We sell hobby aircraft under our own brand and have them made under contract. Customers who fly camera drones through video goggles now ask us for a small twin-motor foam FPV airplane. They throw it from the hand in an open field, land it in grass without wheels, and carry it in a car with other luggage. It must take knocks, its wings must come off by hand without tools, and a motor must be replaceable without soldering.

The owner adds these parts, and they must fit:
- battery pack, 7.4 V, 600 mAh, 60 x 18 x 17 mm, 35 g, XT30 plug
- receiver, 24 x 12 x 6 mm, six servo channels
- camera with its video transmitter, body 14 x 14 x 11 mm, lens 8 mm across and 7 mm long, 120 degree view

Some owners will add a flight controller and further video gear. They want to reach it, with the receiver, without taking the airplane apart.

| Target or limit | Value |
|---|---|
| Volume | 10,000 a year |
| Span | 680 mm |
| Longest piece, wings off | 620 mm |
| Flying mass with the owner's parts, before payload | under 250 g, for the lighter flying rules |
| Payload | 50 g, on a flat place of 28 x 28 mm |
| Stall speed with payload | 9 m/s at most |
| Static thrust | 2.5 N at least |
| Cruise | 9 minutes at 22 W |
| Control | 15 degrees each way at least, up to 25 m/s |
| Pull-up with payload | 5 g |
| Camera view | 120 degrees, clear |
| Air temperature | -10 to 45 °C |
| Cost ex works, without the owner's parts | 45 US dollars at most |

---

**What 300 g asks of the wing**

I size everything for the worst the brief allows: 250 g of airplane and 50 g of payload, or 2.94 N. To stall at 9 m/s with a lift coefficient of 0.9, the wing needs 2 x 2.94 / (1.225 x 81 x 0.9) = 0.066 m². With the span fixed at 680 mm, that sets the chord. I taper it from 124 mm at the root to 87 mm at the tip, which gives 0.073 m² and a stall at 8.6 m/s.

The foam is expanded polypropylene at 40 g/L. Polystyrene is stiffer but breaks in a bad landing, where polypropylene springs back. The price is softness, so carbon has to carry the bending. In a 5 g pull-up each exposed wing lifts 6.7 N, centred 148 mm outside the body, which is 990 N mm at the root. A 5 x 4 mm carbon tube has a section modulus of 7.2 mm³, so it sees 137 MPa, well within the 800 MPa or so that pultruded carbon bears in compression. The tube ends 180 mm from the centre. From there a 3 x 1 mm carbon strip on edge takes over, at about 160 MPa, and it overlaps the tube by 42 mm.

At 10,000 a year, moulding the foam pays. Hot-wire cutting would need no moulds, but it cannot form the pockets, hinges and wire grooves, and each would then be handwork. Moulding asks for draft and for edges that the beads can fill, so the wing's trailing edge is 3 mm thick.

**Two propellers and a free nose**

The camera needs the nose, so the motors go on the wing. Pushers behind the wing would put their weight aft and crowd the ailerons. Tractors on the leading edge help the balance. They stand 111.5 mm from the centre, which leaves 31 mm between blade tip and body.

A 96.5 mm propeller of 76 mm pitch at 20,000 rpm gives about 0.12 x 1.225 x 333² x 0.0965⁴ = 1.4 N, or 2.8 N for the pair. With a power coefficient of 0.075 it takes 28 W, which is 0.014 N m. A 1504 motor is rated at 0.015 N m, with 0.025 N m at peak, so its heat at full throttle must be measured. The propellers turn opposite ways, so their torques cancel.

The motor's four screws sit on a 9 mm circle, but its plug is 12 mm wide and has to pass through the mount if nobody is to solder. So the polycarbonate mount is an open tube with a 17.6 mm bore, and a stamped aluminium cross bridges it and carries the motor.

Running one motor faster than the other yaws the airplane, with up to 1.4 N x 0.1115 m = 0.16 N m. That saves a rudder servo, its linkage and its mass, and the cost aim decides it. The rudder is moulded into the fin but held by a 3 mm web and an uncut tip, for an owner who wants to free it and add a servo.

**Wings that a finger releases**

Glued wings would not pack, and screws need a tool. Each wing therefore slides over the spar until a polycarbonate latch clicks into a socket in the body. A finger through the top hatch frees it with about 4 N. A prong 52 mm behind the spar sets the incidence. Full aileron at 25 m/s twists a wing by about 383 Pa x 0.033 m² x 0.107 m x 0.15 = 0.2 N m, so the prong carries 4 N. The socket is symmetrical about the chord plane. Turned over, it fits the other side, so one mould serves both.

The tailplane has 0.021 m² at an arm of about 285 mm, a tail volume of about 0.76. It slides sideways through the tail, and one nylon M3 screw pins it. A nylon sleeve takes the clamping force off the foam.

**Moving the surfaces**

Pinned or taped hinges would add pieces and handwork on three surfaces. I mould the hinge as a foam web 1 mm thick and 3 mm long. At 24 degrees its skin strains by 0.5 x 0.42 / 3 = 7%, which polypropylene should stand many times.

The aileron is the heavier surface: 383 Pa x 0.174 x 0.035 m² x 0.035 m x 0.3 = 0.024 N m. At the worse end of travel the horn's lever is down to 13.3 mm, so the rod carries 1.8 N and the servo gives 0.017 N m. A 4.3 g servo is rated at 0.02 N m and stalls at 0.06 N m. The foam hinge's own stiffness comes on top. It must be measured, and the web thinned if the total passes the rating. The arm swings 35 degrees, which moves the ailerons 21 to 24 degrees and the elevator 19 to 22.

All three linkages share one horn, one snap clevis and 1 mm spring wire. The elevator wire spans 117.5 mm between pins and buckles near 7 N. Flight loads it with 1.3 N, but a stalled servo can bow it.

**Current, air and balance**

Full throttle takes about 80 W, or 11 A. One board carries both 10 A motor drives and a 5 V, 2 A supply. Three stalled servos and the camera draw 1.45 A of that. Separate fuses for the motors and the 5 V supply keep the controls alive after a motor fault. Air enters under the nose, passes the camera and the board, and leaves through the belly hatch.

Motor and servo wires lie in grooves under the wing, covered with tape. The receiver and the payload sit on a plywood plate on the belly hatch and come out with it, and the receiver's leads have slack loops for that. The pack slides 15 mm between two foam stops, which moves the balance by 15 x 35 / 200 = 2.6 mm.

**Building and servicing it**

The elevator servo goes into the right fuselage half from outside, and its lead is laid inside. The tray, sockets, nut plate and fin go between the two halves, which are then glued. The board follows through the top hatch, then the tailplane and its linkage. The hump leaves no room to turn the elevator rod's Z bend into a fitted arm, so arm and rod go on together and come off together. The wings are finished on the bench and slid on. The camera is the owner's, so it goes in after that, through the top hatch, with the belly hatch and the pack out. It slides forward over the front pack stop. Its antenna stands 8.5 mm above it where the bay leaves only 2 mm, so a slot 2.4 mm wide along the roof's seam lets it through. The lead is laid along the right wall, and its plug passes under the spar to the receiver. The propellers go on last, with no pack aboard.

To change a motor, one unplugs the wing's motor and servo, slides the wing off, lifts the tape, undoes four screws and draws the motor's plug out through the mount. The cross and the propeller then move to the new motor.

**Where it stands against the brief**

- **Span and packing:** met, at 680 mm, with a longest piece of 550 mm. The wings come off without tools, and a motor changes without soldering, as it comes with its plug on.
- **Mass:** to be weighed. I estimate 200 g. With the full payload that is already 250 g, so a fully loaded airplane may lose the lighter rules. The brief sets its limit before payload, so the manual must warn owners of this.
- **Payload place:** met, 32 x 31 mm.
- **Owner's parts:** they fit as drawn. The 60 mm pack has 75 mm, the 14 mm camera a 14.2 mm pocket, and the 24 mm receiver a 32 mm plate.
- **Hand throw and knocks:** open. The blades turn 31 mm from the body, so a safe grip behind them must be worked out before release. Drop tests must show whether latches and foam joints need strengthening.
- **Stall, thrust and cruise:** to be tested. I expect 8.6 m/s at 300 g and 2.8 N. At 45 °C, in air of 1.11 kg/m³, that becomes 9.0 m/s and 2.6 N, so the mass must stay below 300 g or the chord grow. Nine minutes at 22 W use 3.3 of the pack's 4.4 Wh.
- **Control:** the throw is met, at 19 degrees or more everywhere. Servo strength at 25 m/s is to be tested.
- **5 g pull-up:** the carbon has ample margin. The glued foam joints and the magnet that holds the loaded belly hatch are to be tested.
- **Camera view:** met by calculation, and to be tested with a camera in place. The rim of a plain 10 mm opening would stand 0.8 mm ahead of the lens, where a 120 degree cone from its full 8 mm is already 8 + 2 x 0.8 x 1.73 = 10.8 mm across. The rim is therefore flared to 12 mm. That also sets it back, to 0.4 mm ahead of the lens, where the cone is 8 + 2 x 0.4 x 1.73 = 9.4 mm across. The camera may sit 0.7 mm too far back before the rim shows.
- **Temperature:** to be tested, above all the board at 45 °C and the foam hinges at -10 °C.
- **Volume:** the moulds and the stamping die suit 10,000 a year.
- **Cost:** not costed. Quotes for moulds, bought parts and labour must settle it before release. Yaw by the motors, moulded hinges, the shared socket and the shared linkage pieces serve it.

Two weak spots remain. The propellers reach 19 mm below the belly, so a blade that stops upright can strike in a landing. Trial landings in grass must show that blade, shaft and mount take it, or the airplane needs softer propellers, which bend before they load the shaft. There is also no switch: the battery plug is the switch, and it must go in last. Hands are then still between the propellers, so the firmware keeps both motor drives off until they have read zero throttle and the pilot has armed them from the transmitter, by releasing its throttle cut.

The model that follows doesn't have these changes yet:

- **Before release:** a safe grip for the throw.
- **After weighing:** a longer wing chord, if the loaded airplane reaches 300 g.
- **After the hinge and servo tests:** a thinner hinge web, if the servo's load passes its rating.
- **After the drop tests:** stronger latches and foam joints, if they call for them.

- **After the trial landings:** softer propellers, if they call for them.

design.py (build123d, millimetres) builds the pieces and their assembly, and ends with product, the parts list, where each made piece names the folder of its shop programs. Its other words: bodies: what moves as one, the first standing still; joins: how the copies of a body hold; joints: a tree, each at 0 in the pose drawn; flexible: thin and springy; loops: pins that close a linkage; cables: drawn only; order: each copy with the way it comes from, and how far; show: about six seconds of the product at work; limbs: a latch, tab or flap that bends as part of its piece; yearly: how many are made in a year; spec: the ratings, loads, sizes and flows of such a product; drives: what moves each axis; tools: tool points with their payload; balances: it walks, flies, swims or balances. Part 1 of 3:

FILE: design.py
"""Twin-motor foam FPV airplane. X runs along the span toward the left tip, Y aft from the nose, Z up from the belly."""
import functools
import math
from bisect import bisect

from build123d import *


# ---------------------------------------------------------------- fuselage
# y, half width, belly, back, widest line, fullness above, fullness below
BODY_ROWS = [
    (0, 4.5, 28.5, 37.5, 33, 2, 2), (2, 9, 24.5, 41.5, 32.5, 2, 2), (8, 14.5, 19, 47, 32, 2.1, 2.1),
    (20, 21.5, 11.5, 52, 30, 2.5, 2.2), (40, 28, 5, 55, 28, 3.1, 2.4), (70, 31.5, 1, 57, 28, 3.4, 2.5),
    (110, 32.5, 0, 58, 28, 3.4, 2.5), (150, 32.5, 0, 59, 28, 3.4, 2.5), (190, 32, 1, 59, 29, 3.4, 2.5),
    (245, 30.5, 4, 57.5, 30, 3.6, 2.5), (280, 29.5, 6.5, 56, 31, 3.8, 2.5), (320, 27.5, 10, 55, 32, 3.8, 2.5),
    (360, 25.5, 14, 54.5, 33, 3.7, 2.5), (400, 23, 18, 54.5, 35, 3.4, 2.5), (440, 19.5, 22, 54.5, 37, 3, 2.5),
    (470, 15.5, 25, 54, 38, 2.7, 2.5), (490, 12, 27, 54, 39, 2.5, 2.5), (504, 9.5, 29, 54, 40, 2.5, 2.5)]
# y, half width, crown, fullness: the hump behind the hatch, and the ridge that runs up into the fin
HUMP_ROWS = [(0, 1, 34, 3), (150, 10, 42, 3), (190, 15, 54, 3), (215, 19, 61.5, 3.4), (245, 20.5, 70.5, 3.8), (280, 20.5, 76, 3.8), (320, 19.5, 76, 3.8),
             (360, 16.5, 71.5, 3.6), (400, 12, 64, 3.2), (436, 9, 57.5, 2.8), (470, 11, 62, 2.2), (490, 10.5, 66, 2.2), (504, 9, 64, 2.4)]
HUMP_BLEND = 4.5
BODY_STATIONS = [0, 0.7, 2, 4, 7, 11, 16, 22, 30, 40, 52, 66, 82, 100, 120, 140, 158, 174, 188, 200, 212, 224, 238, 254, 272,
                 292, 312, 332, 352, 372, 390, 406, 421, 435, 448, 460, 472, 483, 494, 504]
ROOM_ROWS = [  # as BODY_ROWS: the equipment bay and the lightening pockets
    (24, 11, 20, 42, 30, 3, 2.5), (34, 18, 13, 43, 28, 3, 2.5), (48, 22, 9.5, 42, 28, 3, 2.5), (70, 25, 7, 42, 28, 3, 2.5),
    (110, 25, 6, 42, 28, 3, 2.5), (135, 22, 6, 42, 28, 3, 2.5), (185, 21.5, 7, 43, 29, 3, 2.5), (215, 21.5, 8, 52, 30, 2.6, 2.5),
    (245, 21.5, 11, 62, 32, 1.9, 2.5), (280, 21, 14, 67, 33, 1.7, 2.5), (320, 19.5, 18, 67, 35, 1.7, 2.5), (360, 17.5, 22, 62, 36, 1.7, 2.5),
    (400, 15.5, 26, 55, 37, 1.9, 2.5), (426, 13, 28.5, 49, 38, 2.5, 2.5)]
ROOM_STATIONS = [24, 29, 36, 46, 58, 72, 90, 110, 130, 150, 170, 190, 210, 230, 252, 276, 300, 325, 350, 375, 400, 426]
RIBS = [  # side outlines of the bulkheads and the servo block
    [(262, 0), (271, 0), (271, 80), (262, 80)], [(292, 0), (302, 0), (330, 80), (320, 80)], [(355, 0), (388, 0), (388, 80), (355, 80)]]
PACK_STOPS = (34, 109)  # the pack slides between two walls of foam, to set the balance
SILLS = [  # front, rear, foot and top of those two walls, and of the ledges at both ends of the belly hatch
    (PACK_STOPS[0] - 6, PACK_STOPS[0], 0, 25.5), (PACK_STOPS[1], PACK_STOPS[1] + 5, 15, 24), (158, 179, 0, 9.7), (240, 264, 0, 15)]
HUMP_LINES, HUMP_LINE_W = [[(7.5, 309), (11.5, 301), (15, 293)], [(2, 416.5), (5, 416), (8, 414)]], 1  # seams moulded into the hump, from above
PEGS = [(30.5, 12.2), (203, 53), (266.5, 24), (266.5, 60), (320, 64), (371, 26), (371, 58), (430, 49)]
PEG_D, PEG_H = 4.4, 3
FOAM_DENSITY, FOAM_DRAFT, GLUE = 40, 2, 0.1  # grams of beads in a litre; degrees; the glue line
NOSE_Z, LENS_D, SLIT_REACH, SLIT_W = 33, 10, 7.5, 2.8
LENS_RIM = (12, 0.6)  # the lens opening is flared to this width at its rim, which lies so far back
CAMERA_W, CAMERA_L, CAMERA_Y, LENS_BARREL, LENS_L = 14, 11, 8, 8, 7  # 14 mm nano camera; its 120 degree lens looks past the rim of the opening
DUCT_W, DUCT_DEPTH, DUCT_END = 8, 3, 27  # an air duct along each side of the camera; its front slopes with the nose
WHIP_D, WHIP_L, WHIP_Z = 1.2, 13, 35.5  # the video antenna, a quarter wave at 5.8 GHz
INLET_W, INLET = 29, [(14, 8), (28, 15.6), (28, 30), (22.5, 30), (22.5, 18.1), (14, 13.5)]  # cooling slot under the nose, from the side; it blows over the camera's back
HATCH_PLAN = [(23, 59), (23, 170), (18.5, 171), (12, 187)]
OPENING_PLAN = [(18, 64), (18, 170.5), (14, 174.5)]
HATCH_Z, HATCH_GAP = 47, 0.3
HATCH_RECESS, HATCH_HOLLOW = (30, 96, 58), 4  # width, length and middle; depth
TONGUE_W, TONGUE_L, TONGUE_H = 22, 5, 3.5
FINGER_W, FINGER_L, FINGER_Z = 22, 8.5, 50
LIP_L, LIP_Z = 3, 54.5  # the hatch overhangs the finger recess
MAGNET_D, MAGNET_H, MAGNET_Y = 5, 2, 179.5
BELLY_PLAN, BELLY_Z, BELLY_MAGNET_Y = [(20, 177), (20, 228), (14, 250)], 10, 245.5  # hatch under the radio bay
BELLY_OPENING = [(17, BELLY_PLAN[0][1]), (17, 227), (12.5, 241)]
OUTLET_W, OUTLET_Y, OUTLET_L = 22, 235.5, 9  # in the belly hatch: lets the warm air out, and a finger in to pull
KEEL_D, KEEL_L, KEEL_AT, KEEL_RISE = 2, 190, (254, 8), 5.2  # carbon rod in the belly seam
LEAD_WAY = 9  # passes a servo plug through the bulkheads

# ---------------------------------------------------------------- wing
SPAN, WING_Z, ROOT_X, SEAT_X = 680, 29.5, 28.5, 27
EDGE = 3  # trailing edges are thick enough for the beads to fill them
# x, leading edge, trailing edge, height above and below the chord, share of the flat-topped root fairing
WING_ROWS = [(26, 137.7, 262.2, 12.5, 6, 1), (44, 139.1, 261.4, 12.4, 5.9, 1), (62, 140.5, 260.7, 11.5, 5.6, 0),
             (112, 144.4, 258.5, 10.7, 5.1, 0), (196, 151, 255, 9.6, 4.4, 0), (340, 162.2, 248.9, 7.7, 3.2, 0)]
WING_STATIONS = [ROOT_X, 34, 40, 45, 50, 55, 60, 66, 75, 90, 112, 140, 175, 210, 245, 274, 294, 307]
WING_TIP = (21, 23, 4)  # the rounded tip: its width, and how far it draws in the leading and the trailing edge
ROD_X, HINGE_Y, HINGE_SWEEP = 223.3, 218.8, 2  # the hinge line where the pushrod crosses it
AILERON_L, AILERON_CHORD, SLIT = 174, 35, 1.8
WEB, GROOVE_ROOT, GROOVE_ANGLE = 1, 3, 8  # the foam hinge: the closing mould squeezes the web dense, and full throw strains it by 7 %
THROW = 25
SPAR_Y, SPAR_D, SPAR_BORE, SPAR_L = 174, 5, 4, 360
SLEEVE_D, SLEEVE_BORE, SLEEVE_L = 6, 5.2, SPAR_L / 2 - ROOT_X
STRIP_W, STRIP_H, WING_STRIP_L, WING_STRIP_AT = 1, 3, 180, (138, 164, 0.3)
STRIP_SWEEP = 3
MOTOR_WAY_Y, MOTOR_WAY_SWEEP, SERVO_WAY_Y, WAY_W, WAY_TOP = 151, 4, 194, 4.6, -0.5  # wire grooves under the wing
WAY_TAPE_W, WAY_TAPE_T, WAY_TAPE_X, MOTOR_TAPE_X, SERVO_TAPE_X = 12, 0.1, 34, 90, 210  # tape over them, and where it starts and ends
MOTOR_WELL, SERVO_WELL = (14, 10, 34, 0.5), 9.5  # pass the plugs: width, front, rear and top behind the firewall; length under the servo
AILERON_SERVO_Y, AILERON_SERVO_Z, AILERON_HORN_Z = -32, 5, 4.5  # from the hinge line
ARM_WELL = (5, -9, 17)  # outboard of the arm, ahead of and behind the servo's axis
FITTING_PLAN = [(SEAT_X, 156), (43.5, 172), (41.5, 238), (ROOT_X, 253), (SEAT_X, 253)]
FITTING_WALL, FITTING_PROUD, PRONG_H = 1.3, 0.25, 5
LATCH_Y, LATCH_T, LATCH_TIP_X, CATCH_X, BARB, CATCH_PLAY = 162.5, 1.8, 9, 15, 0.8, 0.3
LATCH_LIFT, BACKSTOP_X, BACKSTOP_T = 1.5, 11, 2  # a finger frees the latch with 4 N, and bends it so far, until it lies on the backstop
PRONG_Y, PRONG_T, PRONG_X, PRONG_LEAD = 226, 1.6, 19, 1.2
SOCKET_X, SOCKET_WALL, SOCKET_H, SOCKET_Y0, SOCKET_Y1 = 22.5, 1.4, 11, 158, 231
MOTOR_PORT, SERVO_PORT = (150, 13, 6), (SERVO_WAY_Y, 9, 6)  # y, width, height of the holes for the plugs
PLAY, DRAFT, GATE_ROOM, LEAD_IN = 0.2, 1, 0.6, 0.3

# ---------------------------------------------------------------- tail
TAIL_SPAN, TAIL_Z, ELEVATOR_Y, ELEVATOR_L, TAIL_TE = 300, 37.5, 488, 238, 514
TAIL_ROWS = [(0, 434, TAIL_TE, 4.6, 4.6, 0), (18, 434, TAIL_TE, 4.6, 4.6, 0), (40, 437.5, TAIL_TE, 4.5, 4.5, 0), (150, 457, TAIL_TE, 3.6, 3.6, 0)]
TAIL_STATIONS = [0, 12, 24, 40, 62, 86, 106, 121]
TAIL_TIP = (19, 17, 3)
TAIL_STRIP_L, TAIL_STRIP_Y, JOINER_D, JOINER_L, JOINER_Y = 240, 470, 1.5, 130, 505
ELEVATOR_ROD_X, ELEVATOR_HORN_Z, TAIL_SERVO_Y, TAIL_SERVO_Z = -25, 2.6, 377, 43
ELEVATOR_WINDOW = [(486, 42), (514, 52.5), (517, 52.5), (517, 15), (491, 15), (491, 31), (486, 33)]
FIN_ROWS = [(30, 459, 550, 6.6, 6.6, 0), (62, 467, 550, 6.5, 6.5, 0), (127, 484, 550, 5.2, 5.2, 0)]  # z, then as WING_ROWS
FIN_STATIONS = [30, 45, 62, 80, 95, 106]
FIN_TIP = (14, 14, 1)
FIN_SEAT = [(466.5, 60.3), (490, 60.3), (504.1, 58)]  # where the fin stands on the ridge
FIN_FOOT_Y, FIN_FOOT_Z, FIN_TENON = 478, 53, 4.4
RUDDER_Y, RUDDER_TOP, RUDDER_WEB, RUDDER_HORN = 516.5, 121, 3, (528, 60)
TAIL_SCREW_Y, TAIL_SCREW_Z, TAIL_SCREW_D, TAIL_SCREW_L = 454, 26.5, 3, 25
WASHER_D, WASHER_T = 9, 0.8  # ISO 7093
TAIL_SLEEVE_D, TAIL_SLEEVE_L = 6, 20  # pins the tailplane, and keeps the screw's force off the foam
NUT_PLATE, NUT_BOSS_D, INSERT_D, INSERT_L = (18, 16, 1.4), 8, 4, 4
NUT_PLATE_Z = TAIL_SCREW_Z + WASHER_T + TAIL_SLEEVE_L

# ---------------------------------------------------------------- propeller drive
MOTOR_X, FIREWALL_Y = 111.5, 130
NACELLE_D, MOUNT_WALL, SADDLE_SUNK, SADDLE_FLARE = 20, 1.2, 0.85, 0.02
SADDLE_PLAN = [(20, 8), (18.7, 31), (13.2, 47)]  # from the firewall
SADDLE_CHIN = 22  # its length under the wing, which leaves the wire groove open
DIMPLE_X, DIMPLE_Y, DIMPLE_D, DIMPLE_DEPTH = 12.4, 37, 2.6, 0.3
POST_X, POST_Z, POST_D, POST_PILOT, POST_DEPTH = 10.6, 6.7, 3.8, 1.45, 6.5
VENT_X, VENT_Y, VENT_L, VENT_W = 3.8, 14.5, 13, 2.2
CROSS_T, CROSS_TIP_R, CROSS_WAIST, CROSS_BORE, CROSS_HOLE, M2_CLEAR = 1.5, 2.5, (7, 5.4), 3.6, 2, 2.2
MOTOR_D, MOTOR_H, MOTOR_BASE_H, MOTOR_PCD, STATOR_D, STACK_H, STACK_Z = 18.6, 12, 2.8, 9, 15, 4, 4.4  # 1504 outrunner
BEARING_BORE, BEARING_D, BEARING_H, BEARING_TUBE_D, BEARING_TUBE_H = 2, 5, 2.5, 6.2, 8.6
PROP_D, PROP_PITCH, PROP_HUB_D, PROP_HUB_H, PROP_SHAFT, PROP_HOLES = 96.5, 76, 9.6, 5.5, 1.5, 5  # 3830, T-mount
BLADE_ROWS = [(3.6, 4.5, 1.4), (8, 7, 1.3), (14, 9.5, 1.1), (22, 10, 1), (30, 10, 0.9), (38, 9, 0.8), (44, 7, 0.7), (47, 5, 0.6), (PROP_D / 2, 2.5, 0.5)]  # radius, chord, thickness

# ---------------------------------------------------------------- servos and linkage
SERVO_L, SERVO_W, SERVO_H, SERVO_AXIS, SERVO_BOSS_D, SERVO_BOSS_H = 20, 8.3, 18.5, 4.2, 7.6, 3  # 4.3 g servo
SERVO_LUGS, SERVO_LUG_Z, SERVO_LUG_T, SPLINE_D, SPLINE_TEETH, SPLINE_TOP = 27, 14, 1, 3.9, 15, 24.4
ARM_Z, ARM_T, ARM_R, ARM_HUB_D, ARM_THREAD_L, SERVO_TRAVEL = 25, 1.2, 11, 5.8, 4.6, 35
ROD_D, ROD_BEND, ROD_STEP, ROD_TAIL = 1, 2, 5, 4
HORN_T, HORN_Y, HORN_HOLES, HORN_HOLE_D, HORN_TIP_R = 1.4, 6.5, (12.5, 15.6), 1.8, 2.1
HORN_LOW_HOLE = (1, 4)
HORN_FOOT, HORN_FOOT_Y, HORN_TAB = (6, 11, 1), 2.2, (8, 4.6)
CLEVIS_L, CLEVIS_W, CLEVIS_H, CLEVIS_GAP, CLEVIS_THROAT, CLEVIS_SCREW_Y, ROD_GRIP = 20, 4.8, 4, 1.8, 11, -15.5, 9
CLEVIS_BARREL, CLEVIS_BOSS_D, CLEVIS_EYE, PIN_D, PIN_LAP, PIN_WINDOW = 3.6, 5.5, 5, 1.6, 0.6, 2.8  # the pin reaches PIN_LAP into the other prong's window
STOPPER_D, STOPPER_L, STOPPER_SEAT, STOPPER_GRIP, SET_SCREW_L = 3.5, 5.5, 1.7, 0.05, 4  # brass rod stopper in the clevis

# ---------------------------------------------------------------- equipment; pack, receiver and camera are the owner's
TRAY_Z, TRAY_T, TRAY_PLAN = 14, 1.5, [(14, 36), (23.5, 66), (23.5, 115), (21.5, 135), (21.5, 175)]
PLATE_PLAN, PAYLOAD_Y = [(10, 169), (10, 178), (16, 178), (16, 224), (14.5, 229.5)], 193  # on the belly hatch: a tongue, 32 x 31 free for a controller, the receiver
BATTERY, BATTERY_Y, STRAP_W, STRAP_T, STRAP_Y = (18, 60, 17), 71.5, 10, 0.8, 72
PACK_PAD = (16, 58, 1.5)  # hook and loop, as mated
ESC, ESC_Y, ESC_HOLES, STANDOFF_AF, STANDOFF_H = (34, 58, 1), 144, (28, 52), 4, 5
ESC_MOTOR_AT, ESC_SUPPLY_Y, ESC_SIGNAL_AT, ESC_SIGNAL_PITCH = (8, -4), -25, (0, 26), 2.54
MR30, MR30_PITCH, MR30_PLUG_H, PLUG_GRIP = (12, 5.2, 7), 3.5, 6, 0.01
XT30, XT30_PITCH, XT30_PLUG_H = (10.2, 5.2, 8), 5, 7
BALANCE_PLUG, BALANCE_AT, BALANCE_PITCH = (9.8, 7.8, 4.1), (14.3, 61), 2.5  # JST XH, three poles
SUPPLY_WIRE_D, CORE_D, POTTING_H = 2.2, 0.9, 1.5
RECEIVER, RECEIVER_Y, TAPE_T, SOCKETS, PIN_PITCH = (24, 12, 6), 216, 1, 7, 2.54
SERVO_PLUG, PLUG_DEPTH, HEADER_PIN = (2.4, 7.6, 12), 4, 0.64
ANTENNA, ANTENNA_Y = (28, 5, 0.4), 226
FLOOR_Z, PLATE_TOP = TRAY_Z + TRAY_T, BELLY_Z + TRAY_T
PACK_Z = FLOOR_Z + PACK_PAD[2]
BOARD_Z = FLOOR_Z + STANDOFF_H
BOARD_TOP = BOARD_Z + ESC[2]

ON_FLOOR = (Align.CENTER, Align.CENTER, Align.MIN)
HANGING = (Align.CENTER, Align.CENTER, Align.MAX)


def tan(degrees):
    return math.tan(math.radians(degrees))


def between(rows, at):
    """The row at that station, on curves that pass through the rows and never overshoot them."""
    rates = [[(v - u) / (b[0] - a[0]) for u, v in zip(a, b)] for a, b in zip(rows, rows[1:])]
    slopes = [rates[0], *([2 * p * q / (p + q) if p * q > 0 else 0 for p, q in zip(a, b)] for a, b in zip(rates, rates[1:])), rates[-1]]
    k = min(max(bisect([r[0] for r in rows], at) - 1, 0), len(rows) - 2)
    h = rows[k + 1][0] - rows[k][0]
    t = (at - rows[k][0]) / h
    return [(1 + 2 * t) * (1 - t) ** 2 * a + t * (1 - t) ** 2 * h * p + t * t * (3 - 2 * t) * b + t * t * (t - 1) * h * q
            for a, b, p, q in zip(rows[k], rows[k + 1], slopes[k], slopes[k + 1])]


def closed_spline(points, corners=()):
    """A smooth curve through the points, closed by straight lines through the corners."""
    back = [points[-1], *corners, points[0]]
    curve = Edge.make_spline([Vector(p) for p in points], parameters=list(range(len(points))))
    return Wire([curve, *(Edge.make_line(a, b) for a, b in zip(back, back[1:]))])


def prism(plane, outline, length, taper=0):
    """A polygon on the plane, extruded along the plane's normal."""
    face = plane * Face(Wire.make_polygon(outline))
    if face.normal_at().dot(plane.z_dir) < 0:
        face = plane * Face(Wire.make_polygon(outline[::-1]))
    return Solid.extrude_taper(face, plane.z_dir * length, taper) if taper else Solid.extrude(face, plane.z_dir * length)


def block(x0, x1, y0, y1, z0, z1):
    return Solid.make_box(x1 - x0, y1 - y0, z1 - z0, Plane((x0, y0, z0)))


def pin(start, way, d, length, taper=0):
    """A round bar from start along way, narrowing by the taper."""
    plane = Plane(start, z_dir=way)
    return Solid.make_cone(d / 2, d / 2 - length * tan(taper), length, plane) if taper else Solid.make_cylinder(d / 2, length, plane)


def window(x0, x1, y, z, width, height, taper=0):
    """A rectangular bar along X, of that width and height at x0."""
    corners = [(y + a * width / 2, z + b * height / 2) for a, b in ((-1, -1), (1, -1), (1, 1), (-1, 1))]
    if x1 > x0:
        return prism(Plane.YZ.offset(x0), corners, x1 - x0, taper)
    return prism(Plane((x0, 0, 0), x_dir=(0, 1, 0), z_dir=(-1, 0, 0)), [(u, -v) for u, v in corners], x0 - x1, taper)


def both_sides(plan, grow=0):
    """The whole outline of a plan whose left side is listed from front to rear."""
    left = [(x + grow, y + grow * ((k == len(plan) - 1) - (k == 0))) for k, (x, y) in enumerate(plan)]
    return left + [(-x, y) for x, y in left[::-1]]


def rounded_prism(outline, radius, z0, z1):
    with BuildPart() as shape:
        with BuildSketch(Plane.XY.offset(z0)) as plan:
            Polygon(*outline, align=None)
            fillet(plan.vertices(), radius)
        extrude(amount=z1 - z0)
    return shape.part


def other_hand(shape):
    return shape.mirror(Plane.YZ)


# ================================================================ outer shapes
def oval_reach(angle, width, height, fullness):
    return (abs(math.cos(angle) / width) ** fullness + abs(math.sin(angle) / height) ** fullness) ** (-1 / fullness)


def body_section(rows, y, hump=None):
    """The left side of a section of the fuselage, run a little past the centre plane."""
    _, half, belly, back, mid, above, below = between(rows, y)
    points = []
    for angle in map(math.radians, [*range(-100, 0, 10), *range(0, 101, 5 if hump else 10)]):
        reach = oval_reach(angle, half, *((back - mid, above) if angle > 0 else (mid - belly, below)))
        if hump and angle > 0:
            _, width, crown, fullness = between(hump, y)
            bulge = oval_reach(angle, width, crown - mid, fullness)
            reach = max(reach, bulge) + max(HUMP_BLEND - abs(reach - bulge), 0) ** 2 / (4 * HUMP_BLEND) * min(angle / 0.5, 1)
        points.append((reach * math.cos(angle), y, mid + reach * math.sin(angle)))
    return points


@functools.cache
def body_skin():
    return Solid.make_loft([closed_spline(body_section(BODY_ROWS, y, HUMP_ROWS)) for y in BODY_STATIONS])


def thickness_share(u):
    """The NACA four-digit thickness at that share of the chord; 1 at its greatest."""
    return 10 * (0.2969 * math.sqrt(u) - 0.126 * u - 0.3516 * u ** 2 + 0.2843 * u ** 3 - 0.1036 * u ** 4)


def airfoil(row, reach=1, grow=0):
    """Points (y, z) from the upper trailing edge round the nose to the lower one."""
    _, front, rear, above, below, fairing = row
    points = []
    for k in range(-14, 15):
        u = reach * (1 - math.cos(k * math.pi / 14 * 0.8)) / (1 - math.cos(math.pi * 0.8))
        height = thickness_share(u)
        if k < 0 and u > 0.3:
            height += fairing * max(1 - ((u - 0.3) / 0.7) ** 9 - 0.17 * (u - 0.3) - height, 0)
        points.append((front + u * (rear - front), above * height + u * EDGE / 2 if k < 0 else -below * height - u * EDGE / 2))
    if not grow:
        return points
    ways = [Vector(b[0] - a[0], b[1] - a[1]).normalized() for a, b in zip([points[0], *points], [*points[1:], points[-1]])]
    return [(y + grow * w.Y, z - grow * w.X) for (y, z), w in zip(points, ways)]


def panel_rows(rows, stations, tip):
    """The rows of a flying surface at its stations and round its tip."""
    width, nose, tail = tip
    laid = [between(rows, x) for x in stations]
    for angle in map(math.radians, (0, 17, 32, 46, 58, 69, 78, 85)):
        x, front, rear, above, below, _ = between(rows, rows[-1][0] - width * (1 - math.sin(angle)))
        drawn, thin = 1 - math.cos(angle), math.cos(angle) ** 0.55
        laid.append((x, front + nose * drawn, rear - tail * drawn ** 2, above * thin, below * thin, 0))
    return laid


def panel(rows):
    return Solid.make_loft([closed_spline([(row[0], y, z) for y, z in airfoil(row)]) for row in rows])


def hinge_grooves(x0, x1, web=WEB):
    """The two V grooves that leave a foam hinge along X at y = z = 0."""
    depth = 12
    mouth = GROOVE_ROOT / 2 + depth * tan(GROOVE_ANGLE)
    vee = [(-GROOVE_ROOT / 2, web / 2), (GROOVE_ROOT / 2, web / 2), (mouth, web / 2 + depth), (-mouth, web / 2 + depth)]
    return [prism(Plane.YZ.offset(x0), [(y, way * z) for y, z in vee], x1 - x0) for way in (1, -1)]


def surface_cuts(length):
    """What frees a control surface of that length: the hinge grooves and a slit at each end."""
    slits = [block(x - SLIT / 2, x + SLIT / 2, -GROOVE_ROOT / 2 - 0.6, AILERON_CHORD + 10, -12, 12) for x in (-length / 2, length / 2)]
    return [*hinge_grooves(-(length + SLIT) / 2, (length + SLIT) / 2), *slits]


def horn_seat(x, z):
    """The recess for a horn's foot and the slot for its tab, behind a hinge line at y = 0."""
    y, (width, length, _) = HORN_Y + HORN_FOOT_Y, HORN_FOOT
    return [block(x - width / 2 - GLUE, x + width / 2 + GLUE, y - length / 2 - GLUE, y + length / 2 + GLUE, z, z + 8),
            block(x - HORN_T / 2 - GLUE, x + HORN_T / 2 + GLUE, y - HORN_TAB[0] / 2 - GLUE, y + HORN_TAB[0] / 2 + GLUE, -8, z + 1)]


def under_groove(start, length, width, top, sweep=0):
    """A groove in an underside, open downward, that runs outboard from start (x, y)."""
    flare = width / 2 + (top + 9) * tan(DRAFT)
    return Pos(*start) * Rot(0, 0, sweep) * prism(Plane.YZ, [(-flare, -9), (flare, -9), (width / 2, top), (-width / 2, top)], length)


def round_groove(x0, x1, y, z, d):
    """A groove in an underside with a round floor for a rod or tube."""
    with BuildPart() as groove:
        with BuildSketch(Plane.YZ.offset(x0)):
            with Locations((y, z - 6)):
                SlotCenterToCenter(12, d + GLUE, rotation=90)
        extrude(amount=x1 - x0)
    return groove.part


# ================================================================ fuselage
TAIL_SERVO_FOOT = -ELEVATOR_ROD_X + ROD_STEP / 2 - ARM_Z


def tail_servo_window(x0, x1, length):
    return window(x0, x1, TAIL_SERVO_Y + SERVO_AXIS - SERVO_L / 2, TAIL_SERVO_Z, length + 2 * GLUE, SERVO_W + 2 * GLUE)


def servo_seat(side):
    """The room for a tail servo's case. The left one waits for a rudder servo under a skin, which the owner cuts open at the small hole."""
    if side < 0:
        return [tail_servo_window(-1, TAIL_SERVO_FOOT + SERVO_LUG_Z + 1, SERVO_L)]
    return [tail_servo_window(-1, TAIL_SERVO_FOOT + SERVO_H, SERVO_L), pin((-1, TAIL_SERVO_Y, TAIL_SERVO_Z), (1, 0, 0), 2.4, 28)]


@functools.cache
def fuselage_rooms(side):
    """All that is hollow in a half, drawn as the left one."""
    bay = Solid.make_loft([closed_spline(body_section(ROOM_ROWS, y)) for y in ROOM_STATIONS])
    sills = [[(y0, z0), (y1, z0), (y1, z1), (y0, z1)] for y0, y1, z0, z1 in SILLS]
    ribs = [prism(Plane.YZ.offset(-6), rib, 32, -FOAM_DRAFT / 2) for rib in RIBS + sills]
    camera_back = CAMERA_Y + CAMERA_L
    duct = [(CAMERA_W / 2, CAMERA_Y - DUCT_DEPTH), (CAMERA_W / 2 + DUCT_DEPTH, CAMERA_Y), (CAMERA_W / 2 + DUCT_DEPTH, DUCT_END)]
    keel_way = (0, math.cos(math.radians(KEEL_RISE)), math.sin(math.radians(KEEL_RISE)))
    star = [(SLIT_REACH, 0), (LENS_D / 2 - 1, SLIT_W / 2), (SLIT_W / 2, LENS_D / 2 - 1), (0, SLIT_REACH), (-1, SLIT_REACH - 2)]
    front = Plane((0, CAMERA_Y + 1, NOSE_Z), x_dir=(1, 0, 0), z_dir=(0, -1, 0))
    plate_w, plate_l, plate_t = NUT_PLATE
    tail_section = [(-1, y, TAIL_Z + z) for y, z in airfoil(TAIL_ROWS[0], grow=GLUE)]
    return [
        *bay.cut(*ribs).solids(),
        pin((0, -2, NOSE_Z), (0, 1, 0), LENS_D, CAMERA_Y + 3),  # lens opening
        pin((0, LENS_RIM[1] - 2, NOSE_Z), (0, 1, 0), LENS_RIM[0] + 4, 4, 45),  # its flared rim
        prism(front, star + [(x, -z) for x, z in star[:0:-1]], CAMERA_Y + 3),  # its four slits
        block(-1, CAMERA_W / 2 + GLUE, CAMERA_Y, ROOM_ROWS[0][0] + 2, NOSE_Z - CAMERA_W / 2 - GLUE, NOSE_Z + CAMERA_W / 2 + GLUE),
        prism(Plane.XY.offset(NOSE_Z - DUCT_W / 2), [*duct, (-1, DUCT_END), (-1, duct[0][1])], DUCT_W),  # between the ducts, the camera is held by its corners
        prism(Plane.YZ.offset(-1), [(y, NOSE_Z + z) for z, y in both_sides(duct)], DUCT_W / 2 + 1),
        block(-1, WHIP_D, camera_back - 0.5, OPENING_PLAN[0][1] + 1, NOSE_Z, WHIP_Z + WHIP_L + 0.5),  # the whip slides along it from the top hatch
        prism(Plane.YZ.offset(-1), INLET, INLET_W / 2 + 1),
        rounded_prism(both_sides(BELLY_PLAN), 1, -3, BELLY_Z),
        rounded_prism(both_sides(BELLY_OPENING), 1, BELLY_Z - 1, BELLY_Z + 12),
        pin((0, BELLY_MAGNET_Y, BELLY_Z - 1), (0, 0, 1), MAGNET_D + GLUE, MAGNET_H + 1),
        rounded_prism(both_sides(HATCH_PLAN), 1, HATCH_Z, 66),
        rounded_prism(both_sides(OPENING_PLAN), 2, 32, HATCH_Z + 1),
        block(-1, TONGUE_W / 2 + HATCH_GAP, HATCH_PLAN[0][1] - TONGUE_L - 1, HATCH_PLAN[0][1] + 1, HATCH_Z, HATCH_Z + TONGUE_H + GLUE),
        rounded_prism(both_sides([(FINGER_W / 2, HATCH_PLAN[-1][1] - 3), (FINGER_W / 2, HATCH_PLAN[-1][1] + FINGER_L)]), 2.5, FINGER_Z, 66),
        pin((0, MAGNET_Y, HATCH_Z - MAGNET_H), (0, 0, 1), MAGNET_D + GLUE, MAGNET_H + 1),
        prism(Plane.XY.offset(TRAY_Z), both_sides(TRAY_PLAN, GLUE), TRAY_T + GLUE),  # slot for the tray
        block(-1, SOCKET_X, SOCKET_Y0 - GLUE, SOCKET_Y1 + GLUE, WING_Z - SOCKET_H / 2 - GATE_ROOM, WING_Z + SOCKET_H / 2 + GATE_ROOM),
        pin((0, *KEEL_AT), keel_way, KEEL_D + GLUE, KEEL_L),
        block(-1, LEAD_WAY / 2, RIBS[0][0][0] - 3, TAIL_SERVO_Y - 10, TAIL_SERVO_Z - LEAD_WAY / 2, TAIL_SERVO_Z + LEAD_WAY / 2),
        *servo_seat(side),
        Solid.extrude(Face(closed_spline(tail_section)), (26, 0, 0)),  # slot for the tailplane
        prism(Plane.YZ.offset(-1), ELEVATOR_WINDOW, 26),
        prism(Plane.YZ.offset(-1), [*FIN_SEAT, (FIN_SEAT[-1][0], 70), (FIN_SEAT[0][0], 70)], 14),
        fin_tenon(GLUE),
        pin((0, TAIL_SCREW_Y, 15), (0, 0, 1), WASHER_D + 2 * GLUE, TAIL_SCREW_Z + WASHER_T - 15),
        pin((0, TAIL_SCREW_Y, 15), (0, 0, 1), TAIL_SLEEVE_D + PLAY, NUT_PLATE_Z + 1 - 15),
        block(-1, plate_w / 2 + GLUE, TAIL_SCREW_Y - plate_l / 2 - GATE_ROOM, TAIL_SCREW_Y + plate_l / 2 + GLUE, NUT_PLATE_Z, NUT_PLATE_Z + plate_t + GLUE),
        pin((0, TAIL_SCREW_Y, NUT_PLATE_Z), (0, 0, 1), NUT_BOSS_D + 0.6, INSERT_L + 1 + GLUE),
        *([pin((-1, y, z), (1, 0, 0), PEG_D + 2 * GLUE + 2 * tan(5), PEG_H + 1.5, 5) for y, z in PEGS] if side < 0 else []),
    ]


def on_hump(x, y):
    """The point of the skin over that place."""
    points = [Vector(p) for p in body_section(BODY_ROWS, y, HUMP_ROWS)][::-1]
    a, b = next((a, b) for a, b in zip(points, points[1:]) if b.X >= x)
    return a + (b - a) * ((x - a.X) / (b.X - a.X))


def hump_line(plan):
    path = Edge.make_spline([on_hump(x, y) + Vector(0, 0, HUMP_LINE_W / 5) for x, y in plan])
    return Solid.sweep(Face(Wire.make_circle(HUMP_LINE_W / 2, Plane(path @ 0, z_dir=path % 0))), path)


@functools.cache
def flank():
    """The left half's skin, with the seat for the wing root and the holes through it."""
    root = [(SEAT_X, y, WING_Z + z) for y, z in airfoil(between(WING_ROWS, ROOT_X), grow=0.3)]
    root[0], root[-1] = [(x, y + 0.3, z) for x, y, z in (root[0], root[-1])]
    inside = SOCKET_X - 5
    with BuildPart() as half:
        add(body_skin())
        add(block(0, 40, -5, 510, -5, 90), mode=Mode.INTERSECT)
        add(Solid.extrude(Face(closed_spline(root)), (10, 0, 0)), mode=Mode.SUBTRACT)
        add([hump_line(plan) for plan in HUMP_LINES], mode=Mode.SUBTRACT)
        add(window(inside, SEAT_X + 1, MOTOR_PORT[0], WING_Z, *MOTOR_PORT[1:]), mode=Mode.SUBTRACT)
        add(window(inside, SEAT_X + 1, SERVO_PORT[0], WING_Z, *SERVO_PORT[1:]), mode=Mode.SUBTRACT)
        add(pin((inside, SPAR_Y, WING_Z), (1, 0, 0), SPAR_D + PLAY + 2 * SOCKET_WALL + GLUE, 12), mode=Mode.SUBTRACT)
        for y, width, height in tunnels():
            add(window(inside, SEAT_X + 1, y, WING_Z, width + 2 * SOCKET_WALL + GLUE, height + 2 * SOCKET_WALL + GLUE), mode=Mode.SUBTRACT)
    return half.part


@functools.cache
def fuselage_outside(side):
    """All of a half that is formed from outside, drawn as the left one."""
    with BuildPart() as half:
        add(flank())
        if side < 0:  # the elevator servo goes in from outside, until its lugs lie on this ledge
            add(tail_servo_window(TAIL_SERVO_FOOT + SERVO_LUG_Z, 30, SERVO_LUGS), mode=Mode.SUBTRACT)
    return half.part


def pegs():
    return [pin((0, y, z), (-1, 0, 0), PEG_D, PEG_H, 5) for y, z in PEGS]


def make_fuselage_left():
    with BuildPart() as half:
        add(fuselage_outside(1))
        add(fuselage_rooms(1), mode=Mode.SUBTRACT)
        add(pegs())
    return half.part


def make_fuselage_right():
    with BuildPart() as half:
        add(fuselage_outside(-1))
        add(fuselage_rooms(-1), mode=Mode.SUBTRACT)
        mirror(about=Plane.YZ, mode=Mode.REPLACE)
    return half.part


HATCH_AT, BELLY_AT = Pos(0, HATCH_PLAN[0][1], HATCH_Z), Pos(0, BELLY_PLAN[0][1], BELLY_Z)


def lip_room():
    """The room for a fingertip under the hatch's rear edge."""
    length = HATCH_PLAN[-1][1] - HATCH_PLAN[0][1]
    return block(-FINGER_W, FINGER_W, length - LIP_L, length + 1, 0, LIP_Z - HATCH_Z)


def make_hatch():
    front, rear = HATCH_PLAN[0][1], HATCH_PLAN[-1][1]
    stations = [y for y in BODY_STATIONS if front - 25 < y < rear + 25]
    crowns = [[p for p in body_section(BODY_ROWS, y, HUMP_ROWS) if p[0] > -1e-6 and p[2] > HATCH_Z - 12] for y in stations]
    count = min(map(len, crowns))
    deck = Solid.make_loft([closed_spline(c[-count:] + [(-x, y, z) for x, y, z in c[-2:-count - 1:-1]]) for c in crowns])
    with BuildPart() as hatch:
        with Locations(HATCH_AT.inverse()):
            add(deck)
            add(rounded_prism(both_sides(HATCH_PLAN, -HATCH_GAP), 0.8, HATCH_Z, 66), mode=Mode.INTERSECT)
        with BuildSketch():
            RectangleRounded(TONGUE_W, 2 * TONGUE_L, 2)
        extrude(amount=TONGUE_H)
        with BuildSketch():
            with Locations((0, HATCH_RECESS[2])):
                RectangleRounded(*HATCH_RECESS[:2], 6)
        extrude(amount=HATCH_HOLLOW, taper=15, mode=Mode.SUBTRACT)
        with Locations((0, MAGNET_Y - front)):
            Cylinder((MAGNET_D + GLUE) / 2, MAGNET_H, align=ON_FLOOR, mode=Mode.SUBTRACT)
        add(lip_room(), mode=Mode.SUBTRACT)
    return hatch.part


def make_belly_hatch():
    """It carries the receiver and the owner's controller out with it, and opens the way to the aileron plugs."""
    front, rear = BELLY_PLAN[0][1], BELLY_PLAN[-1][1]
    keels = [body_section(BODY_ROWS, y, HUMP_ROWS)[1:9] for y in BODY_STATIONS if front - 25 < y < rear + 25]
    belly = Solid.make_loft([closed_spline([(-x, y, z) for x, y, z in k[:0:-1]] + k) for k in keels])
    with BuildPart() as hatch:
        with Locations(BELLY_AT.inverse()):
            add(belly)
            add(rounded_prism(both_sides(BELLY_PLAN, -HATCH_GAP), 0.8, -3, BELLY_Z), mode=Mode.INTERSECT)
        with BuildSketch():
            with Locations((0, OUTLET_Y - front)):
                RectangleRounded(OUTLET_W, OUTLET_L, 3)
        extrude(amount=-BELLY_Z, taper=-FOAM_DRAFT, mode=Mode.SUBTRACT)
        with Locations((0, BELLY_MAGNET_Y - front)):
            Cylinder((MAGNET_D + GLUE) / 2, MAGNET_H, align=HANGING, mode=Mode.SUBTRACT)
    return hatch.part


# ================================================================ tail
def fin_skin():
    rows = panel_rows(FIN_ROWS, FIN_STATIONS, FIN_TIP)
    return Solid.make_loft([closed_spline([(x, y, row[0]) for y, x in airfoil(row)]) for row in rows])


def fin_tenon(grow=0):
    half = FIN_TENON / 2 + grow
    return block(-half, half, FIN_FOOT_Y - grow, FIN_SEAT[-1][0] + 1, FIN_FOOT_Z - grow, FIN_SEAT[0][1] + 1)


FIN_AT = Pos(0, RUDDER_Y, FIN_FOOT_Z)


def make_fin():
    """The fin with its rudder. A thick web and the uncut tip hold the rudder straight until the owner frees it for a fourth servo."""
    (y0, z0), (y1, z1), (y2, _) = ELEVATOR_WINDOW[:3]
    end = FIN_SEAT[-1][0]
    below = [(440, 20), (440, FIN_SEAT[0][1]), *FIN_SEAT[1:], (end, z0 + (end - y0) * (z1 - z0) / (y1 - y0)), (y1, z1), (y2 + 2, z1), (y2 + 2, 20)]
    with BuildPart() as fin:
        with Locations(FIN_AT.inverse()):
            add(fin_skin())
            add(prism(Plane.YZ.offset(-10), below, 20), mode=Mode.SUBTRACT)
            add(fin_tenon())
        with Locations(Rot(0, -90, 0)):
            add(hinge_grooves(z1 - FIN_FOOT_Z - 1, RUDDER_TOP - FIN_FOOT_Z, RUDDER_WEB), mode=Mode.SUBTRACT)
        with Locations((0, RUDDER_HORN[0] - RUDDER_Y, RUDDER_HORN[1] - FIN_FOOT_Z)):
            Box(20, HORN_TAB[0] + 2 * GLUE, HORN_T + 2 * GLUE, mode=Mode.SUBTRACT)
    return fin.part


TAIL_AT = Pos(0, ELEVATOR_Y, TAIL_Z)
TAIL_STRIP_TOP, JOINER_Z = -0.2, -1.1


def tailplane_grooves():
    return [under_groove((-TAIL_STRIP_L / 2 - 1, TAIL_STRIP_Y - ELEVATOR_Y), TAIL_STRIP_L + 2, STRIP_W + GLUE, TAIL_STRIP_TOP),
            round_groove(-JOINER_L / 2 - 1, JOINER_L / 2 + 1, JOINER_Y - ELEVATOR_Y, JOINER_Z, JOINER_D)]


def make_tailplane():
    with BuildPart() as tail:
        with Locations((0, -ELEVATOR_Y)):
            add(panel(panel_rows(TAIL_ROWS, TAIL_STATIONS, TAIL_TIP)))
        mirror(about=Plane.YZ)
        add(surface_cuts(ELEVATOR_L), mode=Mode.SUBTRACT)
        add(horn_seat(ELEVATOR_ROD_X, ELEVATOR_HORN_Z), mode=Mode.SUBTRACT)
        add(tailplane_grooves(), mode=Mode.SUBTRACT)
        with Locations((0, TAIL_SCREW_Y - ELEVATOR_Y)):
            Cylinder((TAIL_SLEEVE_D + PLAY) / 2, 20, mode=Mode.SUBTRACT)
    return tail.part


def make_nut_plate():
    with BuildPart() as plate:
        with BuildSketch():
            RectangleRounded(*NUT_PLATE[:2], 2)
        extrude(amount=NUT_PLATE[2], taper=DRAFT)
        with BuildSketch():
            Circle(NUT_BOSS_D / 2)
        extrude(amount=INSERT_L + 1, taper=DRAFT)
        fillet(plate.faces().filter_by(Plane.XY).sort_by(Axis.Z)[1].inner_wires()[0].edges(), 0.5)
        Cylinder(TAIL_SCREW_D / 2 + PLAY, 1, align=ON_FLOOR, mode=Mode.SUBTRACT)
        with Locations((0, 0, 1)):
            Cylinder(INSERT_D / 2, INSERT_L, align=ON_FLOOR, mode=Mode.SUBTRACT)
        chamfer(plate.faces().sort_by(Axis.Z)[-1].inner_wires()[0].edges(), LEAD_IN)
    return plate.part


# ================================================================ wing
CHORD_PLANE = Pos(0, 0, WING_Z)
HINGE_LINE = Pos(ROD_X, HINGE_Y) * Rot(0, 0, -HINGE_SWEEP)  # a wing's own axes, on the chord plane
MOUNT_ON_WING = Pos(MOTOR_X, FIREWALL_Y)
FITTING_ON_WING = Pos(SEAT_X, SPAR_Y)


@functools.cache
def saddle_form(grow):
    """The wing's nose beside the motor, grown by so much and opening aft for draft, from the firewall's centre."""
    wires = []
    for x in (-23, 23):
        row = between(WING_ROWS, MOTOR_X + x)
        points = [(x, y - FIREWALL_Y, z + math.copysign(SADDLE_FLARE * max(y - row[1], 0), z)) for y, z in airfoil(row, 0.33, grow)]
        wires.append(closed_spline(points, [(x, 80, p[2] + math.copysign(1, p[2])) for p in (points[-1], points[0])]))
    return Solid.make_loft(wires, ruled=True)


def saddle_room(grow=0, top=15):
    """The space that the mount keeps to, seen from above and from the side."""
    plan = prism(Plane.XY.offset(-16), both_sides([(SADDLE_PLAN[0][0] + 0.5, -4), *SADDLE_PLAN], grow), top + 17)
    chin = SADDLE_CHIN + grow
    return plan & prism(Plane.YZ.offset(-25), [(-3, -14), (chin, -12), (chin, 0), (60, 0), (60, top), (-3, top)], 50)


def root_form(lift):
    """The wing's root section as a bar along the span, lifted by so much."""
    points = [(SEAT_X - 2, y, z + lift) for y, z in airfoil(between(WING_ROWS, 36))]
    return Solid.extrude(Face(closed_spline(points[:12], [(SEAT_X - 2, points[k][1], -9) for k in (11, 0)])), (25, 0, 0))


def fitting_room(grow, z, taper=0):
    plan = [(x + grow if x > SEAT_X else x, y + grow * (-1 if y < SERVO_WAY_Y else 1)) for x, y in FITTING_PLAN]
    return prism(Plane.XY.offset(z), plan, 20, taper)


def aileron_servo_place():
    """Where the left aileron's servo lies, in the wing's own axes: output outboard and forward."""
    return Location(Plane((-ROD_STEP / 2 - ARM_Z, AILERON_SERVO_Y, AILERON_SERVO_Z), x_dir=(0, -1, 0), z_dir=(1, 0, 0)))


@functools.cache
def wing_outside():
    """The left wing with all that is open upward or forward."""
    foot, floor = aileron_servo_place().position.X, AILERON_SERVO_Z - SERVO_W / 2
    middle = AILERON_SERVO_Y - SERVO_AXIS + SERVO_L / 2
    with BuildPart() as wing:
        with Locations(HINGE_LINE.inverse()):
            add(panel(panel_rows(WING_ROWS, WING_STATIONS, WING_TIP)))
            add(MOUNT_ON_WING * (saddle_room(GLUE) - saddle_form(-SADDLE_SUNK - GLUE / 2)), mode=Mode.SUBTRACT)
            add(fitting_room(GLUE, 2) - root_form(FITTING_PROUD - FITTING_WALL - GLUE / 2), mode=Mode.SUBTRACT)
        add(surface_cuts(AILERON_L), mode=Mode.SUBTRACT)
        add(horn_seat(0, AILERON_HORN_Z), mode=Mode.SUBTRACT)
        with BuildSketch(Plane.XY.offset(floor)):  # pocket for the servo, its lugs and its arm
            with Locations((foot + SERVO_H / 2, middle)):
                Rectangle(SERVO_H + 2 * GLUE, SERVO_L + 2 * GLUE)
            with Locations((foot + SERVO_LUG_Z + SERVO_LUG_T / 2, middle)):
                Rectangle(SERVO_LUG_T + 2 * GLUE, SERVO_LUGS + 2 * GLUE)
            with Locations((foot + SERVO_H + SERVO_BOSS_H / 2, AILERON_SERVO_Y)):
                Rectangle(SERVO_BOSS_H + 2, SERVO_BOSS_D + 2 * GLUE)
            with Locations((foot + SERVO_H + SERVO_BOSS_H, AILERON_SERVO_Y + ARM_WELL[1])):
                Rectangle(ARM_Z - SERVO_H - SERVO_BOSS_H + ARM_WELL[0], ARM_WELL[2] - ARM_WELL[1], align=Align.MIN)
        extrude(amount=12, mode=Mode.SUBTRACT)
    return wing.part


@functools.cache
def wing_grooves():
    """All that is open downward: grooves for the spar's sleeve, the stiffener and the wires."""
    start = ROOT_X - 2
    servo_x = (HINGE_LINE * aileron_servo_place()).position.X
    width, front, rear, top = MOTOR_WELL
    grooves = [round_groove(start, ROOT_X + SLEEVE_L + PLAY, SPAR_Y, 0, SLEEVE_D),
               under_groove((WING_STRIP_AT[0] - 0.5, WING_STRIP_AT[1]), WING_STRIP_L + 1, STRIP_W + GLUE, WING_STRIP_AT[2], STRIP_SWEEP),
               under_groove((start, MOTOR_WAY_Y), MOTOR_X - start, WAY_W, WAY_TOP, MOTOR_WAY_SWEEP),
               block(MOTOR_X - width / 2, MOTOR_X + width / 2, FIREWALL_Y + front, FIREWALL_Y + rear, -9, top),
               under_groove((start, SERVO_WAY_Y), servo_x - 2 - start, WAY_W, WAY_TOP),
               under_groove((servo_x - 6, SERVO_WAY_Y), 6 + SERVO_WELL, WAY_W + 1, AILERON_SERVO_Z - SERVO_W / 2 + 0.3)]
    return [HINGE_LINE.inverse() * groove for groove in grooves]


def make_wing_left():
    with BuildPart() as wing:
        add(wing_outside())
        add(wing_grooves(), mode=Mode.SUBTRACT)
    return wing.part


def make_wing_right():
    with BuildPart() as wing:
        add(other_hand(make_wing_left()))
    return wing.part


def way_tape(way_y, sweep, end, side):
    """A strip of tape as it lies over a wire groove, from the chord plane on the centre line."""
    sections = []
    for x in [x for x in WING_STATIONS if WAY_TAPE_X <= x <= end]:
        _, front, rear, _, below, _ = between(WING_ROWS, x)
        shares = [(way_y + (x - ROOT_X + 2) * tan(sweep) + k * WAY_TAPE_W / 4 - front) / (rear - front) for k in range(-2, 3)]
        skin = [Vector(side * x, front + u * (rear - front), -below * thickness_share(u) - u * EDGE / 2 - GLUE / 4) for u in shares]
        face = [p - Vector(0, 0, WAY_TAPE_T) for p in skin]
        sections.append(Wire([Edge.make_spline(skin), Edge.make_line(skin[-1], face[-1]), Edge.make_spline(face[::-1]), Edge.make_line(face[0], skin[0])]))
    with BuildPart() as tape:
        add(Solid.make_loft(sections))
    return tape.part


def make_motor_tape(side):
    return way_tape(MOTOR_WAY_Y, MOTOR_WAY_SWEEP, MOTOR_TAPE_X, side)


def make_servo_tape(side):
    return way_tape(SERVO_WAY_Y, 0, SERVO_TAPE_X, side)

def tunnels():
    """y, width and height of the socket's guides for the latch and for the rear prong."""
    return [(LATCH_Y + (LATCH_LIFT - PLAY / 2) / 2, LATCH_T + LATCH_LIFT + PLAY / 2, PRONG_H + PLAY), (PRONG_Y, PRONG_T + 2 * PLAY, PRONG_H + PLAY)]


def prong_leads(way):
    """The chamfers on the tips of latch and prong: above (1) or below (-1)."""
    edge = way * PRONG_H / 2
    return [prism(Plane.XZ.offset(-y - 2), [(x - 0.5, edge - way * (PRONG_LEAD + 0.25)), (x + 2 * PRONG_LEAD + 1, edge + way * 0.5), (x - 0.5, edge + way * 0.5)], 4)
            for x, y in ((LATCH_TIP_X, LATCH_Y), (PRONG_X, PRONG_Y))]


def fitting_hollows():
    """The room for the foam under the cap, the notches in the rib for the spar and the servo's lead, and the lower chamfers."""
    low = -PRONG_H / 2 - 1
    beside_rib = [(ROOT_X - 0.3, low), (ROOT_X - 0.3 + 20 * tan(DRAFT * 0.6), low + 20), (46, low + 20), (48, low)]
    return [FITTING_ON_WING.inverse() * hollow for hollow in (
        root_form(FITTING_PROUD - FITTING_WALL) & prism(Plane.XZ.offset(-270), beside_rib, 130),
        round_groove(SEAT_X - 1, ROOT_X + 1, SPAR_Y, 0, SPAR_D + GLUE), under_groove((SEAT_X - 1, SERVO_WAY_Y), 3, WAY_W, 1), *prong_leads(-1))]


@functools.cache
def fitting_outside():
    low = -PRONG_H / 2
    front, rear = LATCH_Y - LATCH_T / 2, LATCH_Y + LATCH_T / 2
    latch = [(SEAT_X + 1, front - LEAD_IN), (SEAT_X + 1, rear + LEAD_IN), (SEAT_X, rear + LEAD_IN), (SEAT_X - 0.8, rear), (LATCH_TIP_X, rear),
             (LATCH_TIP_X, front), (LATCH_TIP_X + 1.5, front), (CATCH_X - 1, front - BARB), (CATCH_X - CATCH_PLAY, front - BARB), (CATCH_X - CATCH_PLAY, front),
             (SEAT_X - 0.8, front), (SEAT_X, front - LEAD_IN)]
    prong = [(SEAT_X + 1, PRONG_Y - PRONG_T / 2), (SEAT_X + 1, PRONG_Y + PRONG_T / 2), (PRONG_X + 1, PRONG_Y + PRONG_T / 2),
             (PRONG_X, PRONG_Y + PRONG_T / 3), (PRONG_X, PRONG_Y - PRONG_T / 3), (PRONG_X + 1, PRONG_Y - PRONG_T / 2)]
    with BuildPart() as fitting:
        with Locations(FITTING_ON_WING.inverse()):
            add(fitting_room(0, low, DRAFT * 0.6))
            add(root_form(FITTING_PROUD), mode=Mode.INTERSECT)
            add([prism(Plane.XY.offset(low), outline, PRONG_H, DRAFT * 0.6) for outline in (latch, prong)])
            add(prong_leads(1), mode=Mode.SUBTRACT)
    return fitting.part


def make_root_fitting_left():
    """A cap on the wing root, a rib on its end face, a latch, and a prong that sets the incidence."""
    with BuildPart() as fitting:
        add(fitting_outside())
        add(fitting_hollows(), mode=Mode.SUBTRACT)
    return fitting.part


def make_root_fitting_right():
    with BuildPart() as fitting:
        add(other_hand(make_root_fitting_left()))
    return fitting.part


def socket_holes():
    outer, bore = SEAT_X - GLUE - SOCKET_X, SPAR_D + PLAY
    holes = [pin((outer, 0, 0), (-1, 0, 0), bore + 0.1, outer + SOCKET_WALL, DRAFT * 0.6), pin((outer, 0, 0), (-1, 0, 0), bore + 0.8, 0.5, 45)]
    for (y, width, height), end in zip(tunnels(), (CATCH_X - SOCKET_X, -SOCKET_WALL)):
        flare = 2 * (outer - end) * tan(DRAFT * 0.6)
        holes.append(window(outer, end, y - SPAR_Y, 0, width + flare, height + flare, DRAFT * 0.6))
        holes.append(window(outer, outer - 1, y - SPAR_Y, 0, width + 2 * LEAD_IN, height + 2 * LEAD_IN, 20))
    return holes


def socket_outside():
    outer = SEAT_X - GLUE - SOCKET_X
    guides = [(y - SPAR_Y, 0, width + 2 * SOCKET_WALL, height + 2 * SOCKET_WALL) for y, width, height in tunnels()]
    with BuildPart() as socket:
        with BuildSketch(Plane.YZ.offset(-SOCKET_WALL)):
            with Locations(((SOCKET_Y0 + SOCKET_Y1) / 2 - SPAR_Y, 0)):
                RectangleRounded(SOCKET_Y1 - SOCKET_Y0, SOCKET_H, 1.5)
            with Locations((SERVO_PORT[0] - SPAR_Y, 0)):
                RectangleRounded(*SERVO_PORT[1:], 1, mode=Mode.SUBTRACT)
        extrude(amount=SOCKET_WALL)
        add(pin((0, 0, 0), (1, 0, 0), SPAR_D + PLAY + 2 * SOCKET_WALL, outer, DRAFT))
        add([window(0, outer, *guide, DRAFT) for guide in guides])
        add(window(-SOCKET_WALL, CATCH_X - SOCKET_X, *guides[0], DRAFT))
        backstop_y = LATCH_Y + LATCH_T / 2 + LATCH_LIFT + BACKSTOP_T / 2 - SPAR_Y
        add(window(-SOCKET_WALL, BACKSTOP_X - SOCKET_X, backstop_y, 0, BACKSTOP_T, guides[0][3], DRAFT * 0.6))
    return socket.part


def make_wing_socket():
    """Glued inside the flank: a bush for the spar, guides for the latch and the prong, and the latch's backstop. Turned over, it serves the other side."""
    with BuildPart() as socket:
        add(socket_outside())
        add(socket_holes(), mode=Mode.SUBTRACT)
    return socket.part


# ================================================================ propeller drive
POSTS = [(a * POST_X, b * POST_Z) for a in (-1, 1) for b in (-1, 1)]


def mount_vents():
    with BuildPart() as vents:
        with BuildSketch(Plane.XY.offset(6.5)):
            with Locations((-VENT_X, VENT_Y), (VENT_X, VENT_Y)):
                SlotOverall(VENT_L, VENT_W, rotation=90)
        extrude(amount=25, taper=-DRAFT)
    return vents.part


def mount_dimples():
    dimples = []
    for x in (-DIMPLE_X, DIMPLE_X):
        crossings = saddle_form(MOUNT_WALL - SADDLE_SUNK).find_intersection_points(Axis((x, DIMPLE_Y, 0), (0, 0, 1)))
        dimples.append(pin((x, DIMPLE_Y, max(p.Z for p, _ in crossings) - DIMPLE_DEPTH), (0, 0, 1), DIMPLE_D, 25, -DRAFT))
    return dimples


def nacelle_bore():
    return pin((0, 0, 0), (0, 1, 0), NACELLE_D - 2 * MOUNT_WALL, 60, -DRAFT * 0.6)


@functools.cache
def mount_outside():
    """Saddle, nacelle and screw posts, before the room for the wing is taken out."""
    length = SADDLE_PLAN[-1][1] - 6
    with BuildPart() as mount:
        add(saddle_form(MOUNT_WALL - SADDLE_SUNK))
        add(pin((0, 0, 0), (0, 1, 0), NACELLE_D, length, -DRAFT * 0.6))
        for x, z in POSTS:
            add(pin((x, 0, z), (0, 1, 0), POST_D, length, -DRAFT * 0.6))
            with BuildSketch(Plane.XZ):
                with Locations((0.85 * x, 0.85 * z)):
                    Rectangle(3, MOUNT_WALL + 0.5, rotation=math.degrees(math.atan2(z, x)))
            extrude(amount=-length, taper=-DRAFT * 0.6)
        add([pin((x, 0, z), (0, 1, 0), POST_PILOT, POST_DEPTH, DRAFT * 0.6) for x, z in POSTS], mode=Mode.SUBTRACT)
    return mount.part


def make_motor_mount_left():
    with BuildPart() as mount:
        add(mount_outside())
        add(saddle_room(), mode=Mode.INTERSECT)
        add(saddle_form(-SADDLE_SUNK), mode=Mode.SUBTRACT)
        add(nacelle_bore(), mode=Mode.SUBTRACT)
        add(mount_vents(), mode=Mode.SUBTRACT)
        add(mount_dimples(), mode=Mode.SUBTRACT)
    return mount.part


def make_motor_mount_right():
    with BuildPart() as mount:
        add(other_hand(make_motor_mount_left()))
    return mount.part


MOTOR_HOLES = [(a * MOTOR_PCD / math.sqrt(8), b * MOTOR_PCD / math.sqrt(8)) for a in (-1, 1) for b in (-1, 1)]


def cross_outline():
    """The corners of the cross, each with its radius. The motor's wires pass its lower waist."""
    along = Vector(POST_X, POST_Z).normalized()
    tip, across = Vector(POST_X, POST_Z) + along * CROSS_TIP_R, Vector(-along.Y, along.X) * (CROSS_TIP_R - 0.2)
    arm = [(round(p.X, 2), round(p.Y, 2), CROSS_TIP_R - 0.3) for p in (tip - across, tip + across)]
    upper = [(CROSS_WAIST[0], 0, 2), *arm, (0, CROSS_WAIST[1], 3), *[(-x, y, r) for x, y, r in arm[::-1]]]
    return upper + [(-x, -y, r) for x, y, r in upper]


def make_motor_cross():
    corners = cross_outline()
    with BuildPart() as cross:
        with BuildSketch() as outline:
            Polygon(*[corner[:2] for corner in corners], align=None)
            for x, y, radius in corners:
                fillet(outline.vertices().sort_by_distance((x, y, 0))[0], radius)
        extrude(amount=CROSS_T)
        Hole(CROSS_BORE / 2)
        with Locations(*MOTOR_HOLES):
            Hole(M2_CLEAR / 2)
        with Locations(*POSTS):
            Hole(CROSS_HOLE / 2)
    return cross.part


def make_motor_base():
    with BuildPart() as base:
        with BuildSketch():
            Circle(MOTOR_D / 2 - 1.3)
            with PolarLocations(MOTOR_D / 2 - 1, 4):
                Circle(3, mode=Mode.SUBTRACT)
        extrude(amount=MOTOR_BASE_H)
        Cylinder(BEARING_TUBE_D / 2, BEARING_TUBE_H, align=ON_FLOOR)
        with Locations(*MOTOR_HOLES):
            Cylinder(1, MOTOR_BASE_H, align=ON_FLOOR, mode=Mode.SUBTRACT)
        Cylinder(BEARING_D / 2 - 0.4, BEARING_TUBE_H, align=ON_FLOOR, mode=Mode.SUBTRACT)
        Cylinder(BEARING_D / 2, BEARING_H + 1.2, align=ON_FLOOR, mode=Mode.SUBTRACT)
        with Locations((0, 0, BEARING_TUBE_H)):
            Cylinder(BEARING_D / 2, BEARING_H, align=HANGING, mode=Mode.SUBTRACT)
    return base.part
